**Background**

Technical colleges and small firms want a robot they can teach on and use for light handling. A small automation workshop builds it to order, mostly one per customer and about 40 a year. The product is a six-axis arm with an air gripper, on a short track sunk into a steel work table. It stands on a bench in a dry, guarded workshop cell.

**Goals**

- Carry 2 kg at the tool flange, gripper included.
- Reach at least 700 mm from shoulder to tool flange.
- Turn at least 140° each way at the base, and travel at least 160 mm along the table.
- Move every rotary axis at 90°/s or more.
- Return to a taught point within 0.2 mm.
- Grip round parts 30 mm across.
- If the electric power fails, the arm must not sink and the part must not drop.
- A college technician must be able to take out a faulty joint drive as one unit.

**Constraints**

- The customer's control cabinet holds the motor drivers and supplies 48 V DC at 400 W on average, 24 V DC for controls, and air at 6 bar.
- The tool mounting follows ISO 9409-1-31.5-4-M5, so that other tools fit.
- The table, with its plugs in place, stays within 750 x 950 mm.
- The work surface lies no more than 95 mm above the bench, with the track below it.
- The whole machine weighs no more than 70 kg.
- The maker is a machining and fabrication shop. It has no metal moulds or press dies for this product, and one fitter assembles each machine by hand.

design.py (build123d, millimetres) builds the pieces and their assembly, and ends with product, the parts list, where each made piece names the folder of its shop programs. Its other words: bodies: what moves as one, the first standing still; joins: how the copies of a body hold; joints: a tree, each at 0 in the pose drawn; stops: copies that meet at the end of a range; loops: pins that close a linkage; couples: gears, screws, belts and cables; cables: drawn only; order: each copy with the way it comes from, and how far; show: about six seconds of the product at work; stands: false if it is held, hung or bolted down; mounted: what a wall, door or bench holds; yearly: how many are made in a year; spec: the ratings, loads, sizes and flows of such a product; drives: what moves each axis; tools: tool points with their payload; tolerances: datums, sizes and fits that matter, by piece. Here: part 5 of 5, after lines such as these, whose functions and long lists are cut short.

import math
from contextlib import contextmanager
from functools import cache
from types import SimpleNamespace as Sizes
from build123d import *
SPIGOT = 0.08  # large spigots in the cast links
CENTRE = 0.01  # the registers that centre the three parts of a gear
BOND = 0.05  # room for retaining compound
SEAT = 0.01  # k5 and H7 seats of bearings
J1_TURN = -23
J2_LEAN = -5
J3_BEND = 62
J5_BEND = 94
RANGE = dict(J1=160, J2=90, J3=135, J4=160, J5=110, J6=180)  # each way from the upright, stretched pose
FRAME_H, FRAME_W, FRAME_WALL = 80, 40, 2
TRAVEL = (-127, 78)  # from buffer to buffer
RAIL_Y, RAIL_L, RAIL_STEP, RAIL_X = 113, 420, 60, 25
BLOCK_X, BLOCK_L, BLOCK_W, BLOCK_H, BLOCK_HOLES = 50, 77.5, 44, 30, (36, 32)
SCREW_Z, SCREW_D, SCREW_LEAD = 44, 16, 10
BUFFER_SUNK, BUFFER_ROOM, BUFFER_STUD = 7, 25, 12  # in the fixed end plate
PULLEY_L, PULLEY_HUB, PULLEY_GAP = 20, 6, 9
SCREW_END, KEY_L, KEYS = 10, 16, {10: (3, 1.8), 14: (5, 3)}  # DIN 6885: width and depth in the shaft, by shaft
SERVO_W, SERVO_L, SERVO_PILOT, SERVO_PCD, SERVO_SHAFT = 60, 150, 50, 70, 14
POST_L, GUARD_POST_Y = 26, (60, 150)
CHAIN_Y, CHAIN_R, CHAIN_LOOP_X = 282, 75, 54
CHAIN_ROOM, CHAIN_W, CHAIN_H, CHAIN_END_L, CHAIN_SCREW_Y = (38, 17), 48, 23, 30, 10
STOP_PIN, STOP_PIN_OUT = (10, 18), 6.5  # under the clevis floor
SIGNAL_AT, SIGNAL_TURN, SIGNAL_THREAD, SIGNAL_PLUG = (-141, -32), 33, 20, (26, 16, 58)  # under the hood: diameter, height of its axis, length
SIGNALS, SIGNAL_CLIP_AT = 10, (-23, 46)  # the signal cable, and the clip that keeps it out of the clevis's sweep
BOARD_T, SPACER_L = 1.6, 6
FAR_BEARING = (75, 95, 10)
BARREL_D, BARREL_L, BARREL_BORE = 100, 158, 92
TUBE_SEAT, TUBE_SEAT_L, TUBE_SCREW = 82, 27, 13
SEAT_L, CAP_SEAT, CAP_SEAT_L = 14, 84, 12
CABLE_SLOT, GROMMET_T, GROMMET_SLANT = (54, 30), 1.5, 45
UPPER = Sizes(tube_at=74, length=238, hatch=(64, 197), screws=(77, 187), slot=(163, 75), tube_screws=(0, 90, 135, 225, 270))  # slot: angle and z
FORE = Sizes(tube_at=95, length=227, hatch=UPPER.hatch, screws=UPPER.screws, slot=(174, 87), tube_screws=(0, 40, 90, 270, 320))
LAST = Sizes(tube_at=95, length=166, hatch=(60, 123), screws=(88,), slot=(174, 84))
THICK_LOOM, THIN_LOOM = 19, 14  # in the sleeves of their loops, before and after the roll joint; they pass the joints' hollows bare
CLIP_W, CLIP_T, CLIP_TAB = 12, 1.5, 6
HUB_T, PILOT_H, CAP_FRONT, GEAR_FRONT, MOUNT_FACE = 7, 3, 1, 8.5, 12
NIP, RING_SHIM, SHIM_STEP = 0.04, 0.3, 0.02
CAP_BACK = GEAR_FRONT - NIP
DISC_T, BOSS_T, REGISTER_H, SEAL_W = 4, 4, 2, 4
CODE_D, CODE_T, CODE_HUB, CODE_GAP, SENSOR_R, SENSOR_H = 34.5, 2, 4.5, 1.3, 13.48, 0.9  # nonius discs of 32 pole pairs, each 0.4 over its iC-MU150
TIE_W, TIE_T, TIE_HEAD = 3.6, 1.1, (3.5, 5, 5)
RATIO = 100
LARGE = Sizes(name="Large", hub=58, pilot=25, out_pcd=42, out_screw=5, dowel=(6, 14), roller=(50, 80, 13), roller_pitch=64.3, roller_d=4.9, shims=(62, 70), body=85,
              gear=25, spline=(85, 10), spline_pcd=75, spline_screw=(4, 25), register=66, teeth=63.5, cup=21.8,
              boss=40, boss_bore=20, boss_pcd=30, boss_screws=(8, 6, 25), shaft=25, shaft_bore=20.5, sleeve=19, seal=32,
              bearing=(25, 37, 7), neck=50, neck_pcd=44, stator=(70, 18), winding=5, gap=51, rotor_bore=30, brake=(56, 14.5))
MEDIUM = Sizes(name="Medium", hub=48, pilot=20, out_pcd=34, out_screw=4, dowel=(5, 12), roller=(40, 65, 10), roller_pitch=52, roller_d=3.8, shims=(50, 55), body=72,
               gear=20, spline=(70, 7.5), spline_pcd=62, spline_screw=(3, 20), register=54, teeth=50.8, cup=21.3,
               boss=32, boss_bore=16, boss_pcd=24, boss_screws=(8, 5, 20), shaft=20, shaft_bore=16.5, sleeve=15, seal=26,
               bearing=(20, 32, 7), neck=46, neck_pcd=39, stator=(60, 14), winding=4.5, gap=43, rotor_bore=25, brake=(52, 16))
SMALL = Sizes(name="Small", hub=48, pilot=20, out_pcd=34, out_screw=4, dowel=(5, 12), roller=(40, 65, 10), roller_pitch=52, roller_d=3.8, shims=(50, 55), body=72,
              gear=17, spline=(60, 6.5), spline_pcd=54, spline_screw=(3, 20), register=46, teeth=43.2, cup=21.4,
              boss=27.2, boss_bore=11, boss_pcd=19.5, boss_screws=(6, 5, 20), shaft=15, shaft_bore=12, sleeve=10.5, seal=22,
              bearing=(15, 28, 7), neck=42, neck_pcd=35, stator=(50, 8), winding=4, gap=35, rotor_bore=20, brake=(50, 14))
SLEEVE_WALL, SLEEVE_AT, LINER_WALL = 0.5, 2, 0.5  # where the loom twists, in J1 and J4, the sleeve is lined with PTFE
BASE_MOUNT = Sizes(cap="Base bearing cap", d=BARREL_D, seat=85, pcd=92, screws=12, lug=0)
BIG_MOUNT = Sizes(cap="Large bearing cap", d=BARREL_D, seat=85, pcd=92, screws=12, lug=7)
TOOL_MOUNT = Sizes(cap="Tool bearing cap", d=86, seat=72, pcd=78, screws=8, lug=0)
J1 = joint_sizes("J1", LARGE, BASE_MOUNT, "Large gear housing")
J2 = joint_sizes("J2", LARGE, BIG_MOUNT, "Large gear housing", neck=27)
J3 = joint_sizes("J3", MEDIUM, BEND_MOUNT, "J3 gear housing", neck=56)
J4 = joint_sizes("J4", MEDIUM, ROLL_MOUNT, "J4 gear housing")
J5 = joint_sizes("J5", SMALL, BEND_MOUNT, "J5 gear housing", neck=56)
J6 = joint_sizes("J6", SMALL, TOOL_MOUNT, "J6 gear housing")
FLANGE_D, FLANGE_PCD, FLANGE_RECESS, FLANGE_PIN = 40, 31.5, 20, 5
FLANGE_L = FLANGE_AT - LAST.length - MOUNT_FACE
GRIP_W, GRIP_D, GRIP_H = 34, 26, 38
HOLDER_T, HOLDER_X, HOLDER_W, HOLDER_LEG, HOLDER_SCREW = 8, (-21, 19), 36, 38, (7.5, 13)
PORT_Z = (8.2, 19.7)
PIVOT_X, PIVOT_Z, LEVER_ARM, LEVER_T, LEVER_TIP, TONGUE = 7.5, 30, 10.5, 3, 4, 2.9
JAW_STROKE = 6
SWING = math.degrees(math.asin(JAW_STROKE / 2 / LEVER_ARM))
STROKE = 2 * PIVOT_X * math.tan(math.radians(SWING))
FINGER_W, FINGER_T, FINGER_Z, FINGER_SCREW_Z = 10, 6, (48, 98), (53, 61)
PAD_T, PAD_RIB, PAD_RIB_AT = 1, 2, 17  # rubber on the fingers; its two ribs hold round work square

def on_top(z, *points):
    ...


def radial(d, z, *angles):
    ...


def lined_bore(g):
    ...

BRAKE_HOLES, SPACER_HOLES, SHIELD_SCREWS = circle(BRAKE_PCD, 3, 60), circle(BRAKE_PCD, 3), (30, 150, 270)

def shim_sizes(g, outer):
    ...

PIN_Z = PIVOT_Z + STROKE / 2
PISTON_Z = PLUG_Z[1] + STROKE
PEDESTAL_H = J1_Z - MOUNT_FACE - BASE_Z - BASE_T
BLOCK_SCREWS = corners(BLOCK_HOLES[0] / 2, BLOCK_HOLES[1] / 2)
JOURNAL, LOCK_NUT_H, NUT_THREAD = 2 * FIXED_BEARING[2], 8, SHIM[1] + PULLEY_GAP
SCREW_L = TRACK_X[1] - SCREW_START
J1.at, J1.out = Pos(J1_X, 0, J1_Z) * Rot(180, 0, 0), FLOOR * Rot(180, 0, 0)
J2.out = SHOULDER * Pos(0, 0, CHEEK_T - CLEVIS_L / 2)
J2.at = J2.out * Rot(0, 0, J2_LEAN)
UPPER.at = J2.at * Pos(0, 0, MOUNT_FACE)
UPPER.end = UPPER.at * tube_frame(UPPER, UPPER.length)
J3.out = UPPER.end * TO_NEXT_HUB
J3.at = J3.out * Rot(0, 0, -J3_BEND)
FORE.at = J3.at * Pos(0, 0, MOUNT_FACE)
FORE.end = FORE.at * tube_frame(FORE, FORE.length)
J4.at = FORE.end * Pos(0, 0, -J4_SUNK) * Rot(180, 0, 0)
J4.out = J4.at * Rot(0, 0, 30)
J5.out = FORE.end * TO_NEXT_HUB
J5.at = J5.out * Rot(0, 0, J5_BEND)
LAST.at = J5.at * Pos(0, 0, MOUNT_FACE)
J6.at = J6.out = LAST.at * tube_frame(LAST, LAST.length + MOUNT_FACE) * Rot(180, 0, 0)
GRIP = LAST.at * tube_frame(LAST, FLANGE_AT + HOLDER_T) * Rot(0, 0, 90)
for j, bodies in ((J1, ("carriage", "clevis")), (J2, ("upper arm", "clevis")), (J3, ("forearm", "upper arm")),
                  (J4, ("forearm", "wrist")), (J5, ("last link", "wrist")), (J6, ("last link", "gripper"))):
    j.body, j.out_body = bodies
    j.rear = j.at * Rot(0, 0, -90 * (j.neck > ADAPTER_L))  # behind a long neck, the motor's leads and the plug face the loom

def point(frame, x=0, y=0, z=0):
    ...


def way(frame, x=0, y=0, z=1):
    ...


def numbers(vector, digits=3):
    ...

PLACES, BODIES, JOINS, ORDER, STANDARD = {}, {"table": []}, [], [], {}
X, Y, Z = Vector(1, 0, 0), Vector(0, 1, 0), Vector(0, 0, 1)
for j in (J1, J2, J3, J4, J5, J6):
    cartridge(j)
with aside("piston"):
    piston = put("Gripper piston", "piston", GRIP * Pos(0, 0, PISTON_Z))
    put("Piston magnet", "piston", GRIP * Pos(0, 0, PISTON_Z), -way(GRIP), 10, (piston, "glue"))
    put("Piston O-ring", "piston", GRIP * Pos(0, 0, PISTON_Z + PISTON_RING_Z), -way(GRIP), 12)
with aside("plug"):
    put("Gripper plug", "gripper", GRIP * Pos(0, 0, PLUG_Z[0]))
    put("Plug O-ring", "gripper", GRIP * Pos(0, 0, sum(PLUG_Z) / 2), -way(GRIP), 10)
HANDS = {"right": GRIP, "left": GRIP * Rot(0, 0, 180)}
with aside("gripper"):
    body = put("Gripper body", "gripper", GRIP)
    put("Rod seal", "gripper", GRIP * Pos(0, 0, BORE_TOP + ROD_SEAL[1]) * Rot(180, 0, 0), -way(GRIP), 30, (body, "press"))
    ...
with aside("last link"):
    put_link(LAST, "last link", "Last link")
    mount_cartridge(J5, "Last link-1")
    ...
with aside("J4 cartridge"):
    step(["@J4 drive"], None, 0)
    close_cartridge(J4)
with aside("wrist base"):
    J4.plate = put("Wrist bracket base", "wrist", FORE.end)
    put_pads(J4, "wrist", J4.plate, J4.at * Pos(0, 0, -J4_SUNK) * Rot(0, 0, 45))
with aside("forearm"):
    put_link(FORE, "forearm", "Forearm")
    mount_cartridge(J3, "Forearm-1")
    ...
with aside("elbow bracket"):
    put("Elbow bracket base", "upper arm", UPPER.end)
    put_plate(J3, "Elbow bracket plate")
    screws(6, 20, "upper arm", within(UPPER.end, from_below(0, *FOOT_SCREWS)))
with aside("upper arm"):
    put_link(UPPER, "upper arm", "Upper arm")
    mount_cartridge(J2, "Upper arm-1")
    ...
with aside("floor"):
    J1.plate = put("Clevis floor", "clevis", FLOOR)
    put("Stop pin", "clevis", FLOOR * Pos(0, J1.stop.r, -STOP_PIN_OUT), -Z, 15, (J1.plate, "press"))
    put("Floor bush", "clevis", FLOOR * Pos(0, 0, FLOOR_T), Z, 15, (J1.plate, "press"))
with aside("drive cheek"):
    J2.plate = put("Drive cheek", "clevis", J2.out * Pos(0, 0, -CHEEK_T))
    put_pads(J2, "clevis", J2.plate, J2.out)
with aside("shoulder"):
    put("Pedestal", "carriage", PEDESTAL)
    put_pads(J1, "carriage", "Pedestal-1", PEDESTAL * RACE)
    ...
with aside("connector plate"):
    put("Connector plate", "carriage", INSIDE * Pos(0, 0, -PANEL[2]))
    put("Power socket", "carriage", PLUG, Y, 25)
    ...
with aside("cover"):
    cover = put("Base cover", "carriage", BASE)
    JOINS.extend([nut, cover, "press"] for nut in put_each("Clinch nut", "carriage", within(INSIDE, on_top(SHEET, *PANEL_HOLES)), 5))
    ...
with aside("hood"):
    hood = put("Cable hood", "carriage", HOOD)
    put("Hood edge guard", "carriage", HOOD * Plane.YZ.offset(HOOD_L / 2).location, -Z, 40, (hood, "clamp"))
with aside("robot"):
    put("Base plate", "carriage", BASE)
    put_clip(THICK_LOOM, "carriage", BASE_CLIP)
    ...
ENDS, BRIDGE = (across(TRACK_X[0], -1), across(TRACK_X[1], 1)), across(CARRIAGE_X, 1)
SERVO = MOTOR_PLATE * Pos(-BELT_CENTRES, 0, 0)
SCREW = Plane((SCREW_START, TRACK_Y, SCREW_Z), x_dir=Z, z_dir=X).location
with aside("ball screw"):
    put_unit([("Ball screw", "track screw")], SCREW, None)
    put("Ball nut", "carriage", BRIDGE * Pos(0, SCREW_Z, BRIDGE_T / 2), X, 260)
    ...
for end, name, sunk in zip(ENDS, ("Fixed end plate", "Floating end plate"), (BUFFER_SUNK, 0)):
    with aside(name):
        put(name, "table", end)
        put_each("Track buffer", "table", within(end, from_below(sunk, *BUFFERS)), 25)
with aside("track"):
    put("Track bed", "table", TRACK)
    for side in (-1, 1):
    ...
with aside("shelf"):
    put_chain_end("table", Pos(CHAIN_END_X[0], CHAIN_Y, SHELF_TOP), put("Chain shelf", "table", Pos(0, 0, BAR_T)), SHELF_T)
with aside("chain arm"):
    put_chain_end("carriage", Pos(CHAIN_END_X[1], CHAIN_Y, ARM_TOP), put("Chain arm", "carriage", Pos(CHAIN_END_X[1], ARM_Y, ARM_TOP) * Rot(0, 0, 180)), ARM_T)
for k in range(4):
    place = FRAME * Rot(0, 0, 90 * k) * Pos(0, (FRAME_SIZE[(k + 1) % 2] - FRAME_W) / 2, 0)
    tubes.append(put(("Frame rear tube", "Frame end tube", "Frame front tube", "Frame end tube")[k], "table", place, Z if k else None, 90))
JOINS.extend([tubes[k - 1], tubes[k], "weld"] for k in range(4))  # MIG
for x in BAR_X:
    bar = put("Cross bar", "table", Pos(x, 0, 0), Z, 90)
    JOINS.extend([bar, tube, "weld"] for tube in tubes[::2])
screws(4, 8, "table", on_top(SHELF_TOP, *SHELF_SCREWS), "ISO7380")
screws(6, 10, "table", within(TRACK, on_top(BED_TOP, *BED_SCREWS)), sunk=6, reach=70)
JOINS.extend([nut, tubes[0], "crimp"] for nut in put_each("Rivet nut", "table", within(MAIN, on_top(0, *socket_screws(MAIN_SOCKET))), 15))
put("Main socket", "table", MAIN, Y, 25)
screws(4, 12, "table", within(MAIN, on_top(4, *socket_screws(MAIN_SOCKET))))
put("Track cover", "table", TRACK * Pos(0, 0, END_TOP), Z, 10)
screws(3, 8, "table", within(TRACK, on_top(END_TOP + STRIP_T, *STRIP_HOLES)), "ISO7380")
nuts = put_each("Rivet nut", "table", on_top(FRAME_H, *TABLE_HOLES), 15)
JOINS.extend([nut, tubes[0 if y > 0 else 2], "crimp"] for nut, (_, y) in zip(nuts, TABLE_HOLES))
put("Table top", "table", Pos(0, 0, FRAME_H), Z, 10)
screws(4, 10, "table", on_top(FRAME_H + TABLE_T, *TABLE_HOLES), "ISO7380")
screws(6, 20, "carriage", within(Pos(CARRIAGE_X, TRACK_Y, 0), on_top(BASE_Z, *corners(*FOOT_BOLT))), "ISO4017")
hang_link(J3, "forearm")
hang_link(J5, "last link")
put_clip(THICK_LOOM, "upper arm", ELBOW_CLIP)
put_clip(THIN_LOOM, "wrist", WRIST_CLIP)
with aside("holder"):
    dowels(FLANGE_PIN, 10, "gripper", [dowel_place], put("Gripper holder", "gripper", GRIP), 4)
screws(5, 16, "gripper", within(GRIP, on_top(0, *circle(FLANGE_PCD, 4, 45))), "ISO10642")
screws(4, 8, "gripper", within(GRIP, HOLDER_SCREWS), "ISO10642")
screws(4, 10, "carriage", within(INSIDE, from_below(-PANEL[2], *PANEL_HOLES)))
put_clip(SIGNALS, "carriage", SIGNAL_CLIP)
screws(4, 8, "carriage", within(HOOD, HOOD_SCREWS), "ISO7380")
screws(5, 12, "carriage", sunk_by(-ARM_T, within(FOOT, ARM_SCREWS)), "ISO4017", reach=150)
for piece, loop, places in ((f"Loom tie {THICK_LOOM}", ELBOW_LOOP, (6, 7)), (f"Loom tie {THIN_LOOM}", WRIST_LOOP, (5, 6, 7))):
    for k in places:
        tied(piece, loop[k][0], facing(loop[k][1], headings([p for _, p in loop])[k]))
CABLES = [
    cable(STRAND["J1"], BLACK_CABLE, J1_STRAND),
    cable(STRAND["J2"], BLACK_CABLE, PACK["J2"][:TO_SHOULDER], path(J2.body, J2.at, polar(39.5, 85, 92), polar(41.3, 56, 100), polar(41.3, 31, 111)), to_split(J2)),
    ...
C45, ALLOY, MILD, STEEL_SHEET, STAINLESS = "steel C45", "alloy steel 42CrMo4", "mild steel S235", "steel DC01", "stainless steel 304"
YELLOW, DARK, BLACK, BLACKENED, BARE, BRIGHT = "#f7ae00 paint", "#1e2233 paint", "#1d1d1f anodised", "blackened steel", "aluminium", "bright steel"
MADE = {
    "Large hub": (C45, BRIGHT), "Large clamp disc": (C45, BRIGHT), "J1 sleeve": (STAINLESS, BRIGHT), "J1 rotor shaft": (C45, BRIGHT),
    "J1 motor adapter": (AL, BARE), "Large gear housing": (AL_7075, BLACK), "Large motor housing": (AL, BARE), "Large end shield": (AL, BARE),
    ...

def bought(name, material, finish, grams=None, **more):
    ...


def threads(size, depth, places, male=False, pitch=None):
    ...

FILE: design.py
def spacer(size, length):
    return bought(f"hexagon spacer M{size} x {length}, male and female", "brass", "nickel", threads=threads(size, 6, [Pos()], True) + threads(size, min(2 * size, length - 1), [Pos(0, 0, length)]))


CODE_DISC = f"magnetic nonius code disc {CODE_D}, 32 and 31 pole pairs, axial"


def cartridge_parts(g, gear_torque, gear_grams, motor_torque, motor_grams, brake_torque, brake_grams, washer):
    gear = f"strain wave reducer, hollow-shaft cup set{', high-torque series' * (g is not SMALL)}, size {g.gear}, {RATIO} to 1, {gear_torque} N m"
    motor = f"frameless torque motor {g.stator[0]} x {g.stator[1]}, bore {g.rotor_bore}, {motor_torque} N m, 48 V"
    brake = f"spring-applied hollow-shaft brake 24 V, {brake_torque} N m, keyed hub"
    parts = {
        "circular spline": bought(gear, "cast iron", "grey steel", gear_grams[0]),
        "flexspline": bought(gear, "alloy steel", BRIGHT, gear_grams[1]),
        "wave generator": bought(gear, "bearing steel", BRIGHT, gear_grams[2]),
        "motor stator": bought(motor, "laminated silicon steel", "steel", motor_grams[0]),
        "motor windings": bought(motor, "copper, potted", "copper", motor_grams[1]),
        "motor rotor": bought(motor, "steel ring with neodymium magnets", "nickel", motor_grams[2]),
        "brake body": bought(brake, "steel", "zinc steel", brake_grams[0], threads=threads(3, 7, on_top(g.brake[1], *SPACER_HOLES))),
        "brake disc": bought(brake, "steel", "grey steel", brake_grams[1]),
        "wave washer": bought(f"wave spring washer for a bearing of {g.bearing[1]} mm, {washer} N", "spring steel", BRIGHT, flexible=True),
        "input seal": bought(f"rotary shaft seal {g.shaft} x {g.seal} x {SEAL_W}, NBR", "rubber NBR", "black rubber"),
        "gear O-ring": {"bought": f"ORING {g.register}x1"},
        "motor code disc": bought(f"{CODE_DISC}, on a keyed steel hub for {g.shaft - 1} mm", "steel", "grey steel"),
        "output code disc": bought(f"{CODE_DISC}, on a keyed steel hub for {g.sleeve} mm", "steel", "grey steel"),
        "V-ring": bought(f"V-ring seal type A for a {g.sleeve} mm shaft, NBR", "rubber NBR", "black rubber"),
    }
    if g is not SMALL:
        load, outer, inner = (20.9, 157, 113) if g is LARGE else (10.6, 93, 67)
        roller = "crossed roller bearing {} x {} x {}, split outer ring, {} kN".format(*g.roller, load)
        parts["crossed roller outer ring"] = bought(roller, "bearing steel", "ground steel", outer)
        parts["crossed roller inner ring"] = bought(roller, "bearing steel", "ground steel", inner)
        parts["output seal"] = bought(f"rotary shaft seal {g.hub} x {g.hub + 8} x {SEAL_W}, NBR", "rubber NBR", "black rubber")
        for ring in ("inner", "outer"):
            parts[f"{ring} shim"] = bought("shim ring {} x {} x {}, steel, picked from a set in steps of {}".format(*shim_sizes(g, ring == "outer"), RING_SHIM, SHIM_STEP), "steel", BRIGHT)
    return {f"{g.name} {name}": entry for name, entry in parts.items()}


RAIL = f"profile rail and carriage 20, standard, with wipers and lifetime lubrication units, {RAIL_L} long, 17.8 kN"
BALL_SCREW = f"ball screw and nut {SCREW_D} x {SCREW_LEAD}, with wipers and a lifetime lubrication unit, thread {SCREW_L} long, 10.8 kN"
TRACK_SERVO = "AC servo motor 400 W, 60 square, 1.27 N m, 3000 rpm, 48 V, with 1.3 N m brake and absolute encoder"
PULLEY_THREAD = threads(4, 7, radial(24, PULLEY_HUB / 2, 0))
BOUGHT = {
    **cartridge_parts(LARGE, 87, (210, 84, 126), 1.25, (161, 110, 205), 1.3, (155, 35), 60),
    **cartridge_parts(MEDIUM, 52, (130, 56, 84), 0.7, (106, 72, 118), 0.7, (150, 30), 50),
    **cartridge_parts(SMALL, 24, (75, 30, 45), 0.25, (45, 38, 52), 0.4, (130, 28), 40),
    **{f"Bearing {n} {ring} ring": {"bought": f"BEARING {n}"} for n in (6805, 6804, 6902, 6000) for ring in ("inner", "outer")},
    **{f"Bearing 7001 {ring} ring": bought("angular contact ball bearing 7001, 12 x 28 x 8, sealed, of a matched pair", "bearing steel", "ground steel", grams)
       for ring, grams in (("inner", 8), ("outer", 13))},
    **{f"Bearing 6815 {ring} ring": bought("deep groove ball bearing 6815, 75 x 95 x 10, sealed", "bearing steel", "ground steel", grams) for ring, grams in (("inner", 55), ("outer", 95))},
    **{f"Bearing 6705 {ring} ring": bought("deep groove ball bearing 6705, 25 x 32 x 4, sealed", "bearing steel", "ground steel", grams) for ring, grams in (("inner", 3), ("outer", 4))},
    **{piece: {"bought": standard, "finish": BLACKENED if piece[0] in "CBS" else "zinc steel"} for piece, standard in STANDARD.items()},
    "Cap screw M5x25, thread lock": {"bought": "ISO4762 M5x25", "finish": "brass"},

    "Board spacer": spacer(3, SPACER_L),
    "Long spacer": spacer(4, POST_L),
    "Earth nut": {"bought": "ISO4032 M5"},
    "Clinch nut": {"bought": "CLINCH M4"},
    "Rivet nut": bought("blind rivet nut M4, small countersunk head, sheet 0.5-3, steel", "steel", "zinc steel", threads=threads(4, 6.5, [Pos(0, 0, -FRAME_WALL)]), set=True),
    "Bearing shim": bought("shim ring 22 x 28 x 0.5, steel, DIN 988", "steel", BRIGHT),
    **{f"Slot grommet {d}": bought("oval blind rubber grommet for a {} x {} slot, 4 mm wall, slit and pierced for {} mm".format(*CABLE_SLOT, d), "rubber EPDM", "black rubber", flexible=True)
       for d in (THICK_LOOM, THIN_LOOM)},
    **{f"{place} tie": bought(f"cable tie {TIE_W} x 300, heat-stabilised nylon, 180 N", "nylon PA66", "black plastic", flexible=True) for place in ("Motor cable", "Large plug", "Medium plug", "Small plug")},
    **{f"Loom tie {d}": bought(f"cable tie {TIE_W} x 140, heat-stabilised nylon, 180 N", "nylon PA66", "black plastic", flexible=True) for d in (THICK_LOOM, THIN_LOOM)},
    **{f"{j.name} liner": bought(f"thin-wall PTFE sleeving, bore {lined_bore(j.g):g}, wall {LINER_WALL}, cut to length", "PTFE", "white plastic") for j in (J1, J4)},
    "Phase plug": bought("keyed in-line connector, plug and socket, 3 poles, 15 A, 30 A peak", "nylon and brass", "yellow plastic", 3),
    "Stop pin": bought("hardened dowel pin ISO 8734, {} x {}".format(*STOP_PIN), "bearing steel", "ground steel"),
    "Dowel 2.5x8": bought("hardened dowel pin ISO 8734, 2.5 x 8", "bearing steel", "ground steel"),  # the slots of the gripper's levers slide on it
    **{f"{pulley} pulley key": bought("parallel key DIN6885 A {0} x {0} x {1}, steel C45".format(KEYS[shaft][0], KEY_L), C45, BRIGHT) for pulley, shaft in (("Screw", SCREW_END), ("Motor", SERVO_SHAFT))},
    "Hood edge guard": bought("clip-on edge guard for 1.5 mm sheet, cut to length", "rubber EPDM", "black rubber", flexible=True),
    **{f"Loom clip {d}": bought(f"cable clamp, P-clip {d} mm, {CLIP_W} wide, M4, coated steel", "steel", "black paint") for d in (THICK_LOOM, THIN_LOOM, SIGNALS)},
    "Finger pad": bought(f"self-adhesive ribbed rubber strip {FINGER_W} x {PAD_T}, NBR, cut to length", "rubber NBR", "black rubber", flexible=True),
    "Piston magnet": bought("ring magnet 17 x 12 x 3", "neodymium", "nickel"),
    "Piston O-ring": {"bought": "ORING 17.3x1.5"},
    "Plug O-ring": {"bought": "ORING 18.3x1.5"},
    "Rod seal": bought("pneumatic rod seal 6 x 9 x 2.2, NBR", "rubber NBR", "black rubber"),
    "Plug circlip": bought("bore circlip DIN 472 21 x 1", "spring steel", BLACKENED, flexible=True),
    "Air elbow": bought("swivel push-in elbow M5, 4 mm tube", "brass and PBT", "black plastic", 4, threads=threads(5, 3, [Pos()], True)),
    "Air inlet": bought("push-in bulkhead union M12x1, 4 mm tube", "brass", "nickel", 14, threads=threads(12, 10, [Pos()], True)),
    "Power socket": bought("heavy-duty connector size 10 B, modular, 6 contacts 40 A, 12 contacts 16 A and earth, with hood", "aluminium", "grey paint", 380),
    "Signal socket": bought("angled circular connector M27, 26 contacts, screened, M20x1.5 mount, with plug", "zinc alloy", "nickel", 150, threads=threads(SIGNAL_THREAD, 9, [Pos()], True, 1.5)),
    "Signal socket nut": bought("gland lock nut M20x1.5", "brass", "nickel", threads=threads(SIGNAL_THREAD, 5, [Pos(0, 0, 5)], pitch=1.5)),
    "Main socket": bought("heavy-duty connector size 24 B, modular, with power, screened signal and air contacts, with hood", "aluminium", "grey paint", 620),
    "Brake selector": bought("rotary switch, 1 pole, 7 positions, 24 V 2 A, M12x1 bush, with knob", "PBT and brass", "black plastic", 20, threads=threads(12, 8, [Pos()], True)),
    "Brake release button": bought("momentary push button with an M12x1 barrel, 24 V 2 A", "stainless steel", "stainless steel", 8, threads=threads(12, 12, [Pos()], True)),
    "Chain end": bought("end bracket with tie comb, of an energy chain {} x {} inside, radius {}, 380 long".format(*CHAIN_ROOM, CHAIN_R), "nylon PA66", "black plastic", 15),
    "Gripper valve": bought("solenoid valve 5/2, two coils 24 V 1 W, 4 mm push-in ports, silenced exhausts", "aluminium", "black plastic", 110),
    "Profile rail": bought(RAIL, "bearing steel", "ground steel", 928),
    "Rail block": bought(RAIL, "bearing steel", "ground steel", 300, threads=threads(5, 6.5, on_top(BLOCK_H, *BLOCK_SCREWS))),
    "Ball screw": bought(BALL_SCREW, "bearing steel", BRIGHT, 670, threads=threads(12, NUT_THREAD + 1, [Pos(0, 0, 1 - JOURNAL)], True)),
    "Ball nut": bought(BALL_SCREW, "bearing steel", "grey steel", 241),
    "Screw lock nut": bought("bearing lock nut M12x1, 17 across flats, self-locking", "steel", BLACKENED, threads=threads(12, LOCK_NUT_H, [Pos(0, 0, LOCK_NUT_H)])),
    "Screw pulley": bought("timing pulley HTD 5M, 20 teeth, 9 mm belt, bore 10 with keyway", "aluminium 6061", BARE, 30, threads=PULLEY_THREAD),
    "Motor pulley": bought("timing pulley HTD 5M, 20 teeth, 9 mm belt, bore 14 with keyway", "aluminium 6061", BARE, 26, threads=PULLEY_THREAD),
    "Timing belt": bought("timing belt HTD 5M, 5 mm pitch, 9 wide, endless, 500 long, 100 teeth", "rubber", "black rubber", 15, flexible=True),
    "Track servo case": bought(TRACK_SERVO, "aluminium", "black paint", 1740),
    "Track servo shaft": bought(TRACK_SERVO, "steel", BRIGHT, 60),
    "Track buffer": bought("polyurethane buffer 20 x 20, 90 Shore A, M6 stud, 7 J", "polyurethane rubber", "black rubber", 14, threads=threads(6, BUFFER_STUD, [Pos()], True)),
    "End switch": bought("inductive proximity switch 8 x 8 x 28, 24 V PNP, normally closed, 2 mm on all metals", "PBT", "yellow plastic", 12),
}

# Each joint: its sense along the cartridge's z, its angle in the pose, rated and peak torque, and speed
AXES = [(J1, "base", -1, J1_TURN, 85, 157, 120), (J2, "shoulder", 1, J2_LEAN, 85, 157, 100), (J3, "elbow", -1, J3_BEND, 49, 82, 120),
        (J4, "forearm roll", -1, 0, 49, 82, 180), (J5, "wrist bend", 1, J5_BEND, 17, 49, 180), (J6, "tool roll", -1, 0, 17, 49, 240)]
CHAIN = ["carriage", "clevis", "upper arm", "forearm", "wrist", "last link", "gripper"]


def joint(name, kind, on, moves, at, axis, limits=None):
    return {"name": name, "type": kind, "on": on, "moves": moves, "at": numbers(at), "axis": numbers(axis, 6), **({"range": list(limits)} if limits else {})}


JOINTS = [joint("track", "slide", "table", "carriage", point(BRIDGE, y=SCREW_Z), X, TRAVEL),
          joint("track screw", "hinge", "table", "track screw", SCREW.position, X),
          joint("track rotor", "hinge", "table", "track rotor", SERVO.position, X)]
COUPLES = [{"follows": "track screw", "drive": "track", "ratio": -360 / SCREW_LEAD, "between": ["Ball screw-1", "Ball nut-1"], "unit": True},
           {"follows": "track rotor", "drive": "track screw", "between": ["Motor pulley-1", "Screw pulley-1"], "belt": "Timing belt-1"}]
DRIVES = [{"joint": "track", "by": ["Track servo case-1", "Track servo shaft-1"], "rated": 600, "peak": 1800, "speed": 500, "brake": True}]
for (j, name, sense, pose, rated, peak, speed), parent, child in zip(AXES, CHAIN, CHAIN[1:]):
    axis, reach = way(j.at) * sense, RANGE[j.name]
    JOINTS += [joint(name, "hinge", parent, child, j.at.position, axis, (-reach - pose, reach - pose)), joint(f"{name} rotor", "hinge", j.body, f"{j.name} rotor", j.at.position, axis)]
    COUPLES.append({"follows": f"{name} rotor", "drive": name, "ratio": RATIO if j.body == child else -RATIO, "between": [j.wave_generator, j.flexspline], "unit": True})
    DRIVES.append({"joint": name, "by": [j.stator, j.rotor], "rated": rated, "peak": peak, "speed": speed, "brake": True})
JOINTS.append(joint("grip", "slide", "gripper", "piston", point(GRIP, z=PISTON_Z), -way(GRIP), (0, round(STROKE, 2))))
DRIVES.append({"joint": "grip", "by": ["Gripper body-1", "Gripper piston-1"], "rated": 170, "peak": 170, "speed": 40})
LOOPS = []
for side, hand in HANDS.items():
    pin, tip = way(hand, 0, 1, 0), point(hand, PIVOT_X + JAW_STROKE / 2, 0, PIVOT_Z + LEVER_ARM * math.cos(math.radians(SWING)))
    JOINTS += [joint(f"{side} lever", "hinge", "gripper", f"{side} lever", point(hand, PIVOT_X, 0, PIVOT_Z), -pin, (0, round(2 * SWING, 1))),
               joint(f"{side} jaw", "slide", "gripper", f"{side} jaw", point(hand, z=GRIP_H), way(hand, -1, 0, 0), (0, JAW_STROKE))]
    LOOPS += [{"between": [f"{side} lever", "piston"], "type": "slot", "at": numbers(point(hand, z=PIN_Z)), "axis": numbers(pin, 6), "along": numbers(way(hand, -PIVOT_X, 0, STROKE / 2), 6)},
              {"between": [f"{side} jaw", f"{side} lever"], "type": "slot", "at": numbers(tip), "axis": numbers(pin, 6), "along": numbers(way(hand), 6)}]


def fits(*seats):
    """Round seats on a piece's z axis, as (diameter, z, band)."""
    return [{"at": [d / 2, 0, z], "size": band} for d, z, band in seats]


def faces(*rings):
    """Shoulders that set the nip of a bearing's ring, as (diameter, z); the shim takes up what they and the ring's width leave."""
    return [{"at": [d / 2, 0, z], "place": 0.02} for d, z in rings]


TOLERANCES = {}
for name, link in (("Upper arm", UPPER), ("Forearm", FORE), ("Last link", LAST)):
    tube_seat = TOOL_MOUNT.seat if link is LAST else TUBE_SEAT
    TOLERANCES[name] = fits((BIG_MOUNT.seat, SEAT_L / 2, "H7")) + [{"at": [link.length - 4, tube_seat / 2, link.tube_at], "size": "H7"}]
TOLERANCES["Upper arm"] += fits((FAR_BEARING[1] - SEAT, BARREL_L - FAR_BEARING[2] / 2, "JS7"))
for j in (J1, J3, J4, J5, J6):
    TOLERANCES[j.housing] = fits((j.g.roller[1] + SEAT, MOUNT_FACE, "H7"), (j.g.register, j.spline - 2, "H6"), *[(j.mount.seat - SPIGOT, MOUNT_FACE + 2, "h7")] if j.mount.seat else [])
TOLERANCES["Pedestal"] = fits((BASE_MOUNT.seat, PEDESTAL_H - 5, "H7"))
for j in (J1, J2, J3, J4, J6):
    TOLERANCES[j.mount.cap] = fits((j.g.hub + 8, CAP_FRONT + SEAL_W / 2, "H8")) + faces((j.g.roller[1] - 2, HUB_T - RING_SHIM), (j.g.roller[1] + 2, CAP_BACK))
TOLERANCES["Roll bearing cap"] += fits((TUBE_SEAT - SPIGOT, 3, "h7"))
for name, g in (("Large hub", LARGE), ("Medium hub", MEDIUM), ("Small hub", SMALL), ("Tool flange", SMALL)):
    recess = HUB_T + g.roller[2] - REGISTER_H - NIP
    TOLERANCES[name] = fits((g.roller[0] + SEAT, HUB_T + g.roller[2] / 2, "js6"), (g.boss, recess + 0.7, "H6")) + faces((g.hub - 3, HUB_T - RING_SHIM), (g.boss - 1, recess))
    TOLERANCES[f"{g.name} clamp disc"] = fits((g.boss - CENTRE, -0.7, "h6"), (g.boss, DISC_T + 0.5, "H6")) + faces((g.hub - 3, 0), (g.boss - 2, -REGISTER_H))
TOLERANCES["Elbow bracket base"] = fits((TUBE_SEAT - BOND, -4, "h7"))
TOLERANCES["Tool flange"] += fits((FLANGE_RECESS, 3 - FLANGE_L, "H7"))

product = {
    "name": "Six-axis robot arm with air gripper on a linear track",
    "yearly": 40,
    "pieces": {**{name: {"folder": name.lower().replace(" ", "_"), "material": material, "finish": finish} for name, (material, finish) in MADE.items()}, **BOUGHT},
    "bodies": BODIES,
    "joins": JOINS,
    "joints": JOINTS,
    # The ranges of the six axes are the controller's; it cuts a drive that passes them, and all but the last meet a crush pad OVERRUN degrees further on.
    "stops": [{"joint": "track", "at": TRAVEL[0], "between": ["Carriage side-1", "Track buffer-2"]},
              {"joint": "track", "at": TRAVEL[1], "between": ["Carriage side-1", "Track buffer-3"]},
              {"joint": "grip", "at": 0, "between": ["Gripper piston-1", "Gripper body-1"]},
              {"joint": "grip", "at": round(STROKE, 2), "between": ["Gripper piston-1", "Gripper plug-1"]}],
    "loops": LOOPS,
    "couples": COUPLES,
    "drives": DRIVES,
    "tools": [{"on": "Tool flange-1", "at": numbers(point(GRIP, z=-HOLDER_T)), "payload_kg": 2}],
    # Supply, from the controller's cabinet, which holds the fuses, the seven drivers and the brakes' relays, to the main socket in the frame's rear tube:
    #   24 V, 4 A, which stays on: encoder boards, base board, end switches, the brakes' relays and the brake release. 5 V and 3.3 V are made on the boards.
    #   Air, 6 bar: through the main socket and the air inlet to the valve. Earth: in the power cable, from its socket to the stud on the connector plate.
    # The energy chain takes the air tube and two screened cables to the carriage: 15 mm to the power socket (6 phases of 1 mm2, 12 of 0.5 mm2, earth),
    #   and 10 mm to the signal socket under the hood (seven RS-485 pairs, 24 V and 0 V of 1 mm2, six brake cores).
    # The signal socket's 22 cores end in a plug on the junction board. It has a fused, keyed outlet for each joint (24 V, 0 V, pair, brake) and for the base board,
    #   one for the brake selector, which tees the six brake cores, and a fused one for the release button.
    # J1 to J6 each have a strand of eight cores: these five, and three phases from the power socket. Each ends in plugs, whose housings go on after it is drawn in.
    #   Motors: a driver each, 20 A peak (J1, J2), 14 A (J3, J4) or 10 A (J5, J6); the phases meet the stator's leads in the phase plug on the brake.
    #   Encoders: one iC-MU150 on each side of the board reads the code disc of rotor or output, whose field is gone within 2 mm. The output's disc is keyed
    #     and each hub dowelled. The zero of J1 is found with a 5 mm pin through clevis floor and pedestal; the others are taken with a level on the bracket plates
    #     and the gripper's holder, each with its axis lying flat. The controller keeps them.
    #   Brakes: 24 V, 0.25 A, each from its relay by its own core, over the board to the red lead; a diode and a 33 V suppressor on the board let it close fast.
    #   Brake release, with the drives off: the selector on the connector plate picks one brake, and the button feeds it while it is held.
    # Gripper: the base board, on a 4 mm cable, switches the valve's two coils (24 V, 42 mA); two 4 mm tubes run through the arm.
    # Track: the servo, its brake and its encoder have an 8 mm cable to the main socket and a 20 A driver; each end switch has a 3 mm lead to an input,
    #   and senses the nut bridge across 1 mm, SWITCH_AHEAD before the buffers.
    "cables": CABLES,
    "order": ORDER,
    "show": [{"move": {"track": -100, "base": -35, "shoulder": 40, "elbow": 25, "wrist bend": -36, "tool roll": 90}, "seconds": 1.5},
             {"move": {"grip": round(STROKE, 2)}, "seconds": 0.4},
             {"move": {"track": 0, "base": 10, "shoulder": 0, "elbow": -15, "forearm roll": 50, "wrist bend": -25}, "seconds": 1.3},
             {"move": {"track": 60, "base": 60, "shoulder": 38, "elbow": 25, "forearm roll": 0, "wrist bend": -34, "tool roll": -95}, "seconds": 1.5},
             {"move": {"grip": 0}, "seconds": 0.4},
             {"move": {"track": 0, "base": 0, "shoulder": 0, "elbow": 0, "wrist bend": 0, "tool roll": 0}, "seconds": 1.3}],
    "tolerances": {name: {"general": "ISO 2768-mK", "features": features} for name, features in TOLERANCES.items()},
    "stands": False,
    "mounted": ["Cross bar-1", "Cross bar-2"],
    "spec": {"grams": 61000, "volts": 48, "watts": 400, "mates": [["Tool flange-1", f"PCD {FLANGE_PCD}"]],
             "flows": [{"of": "air", "bar": 6, "bore": 1, "in": numbers(point(elbow, 11, 0, 7)), "out": numbers(point(GRIP, 8, 0, z))} for elbow, z in zip(ELBOWS, PORT_Z)]},
}
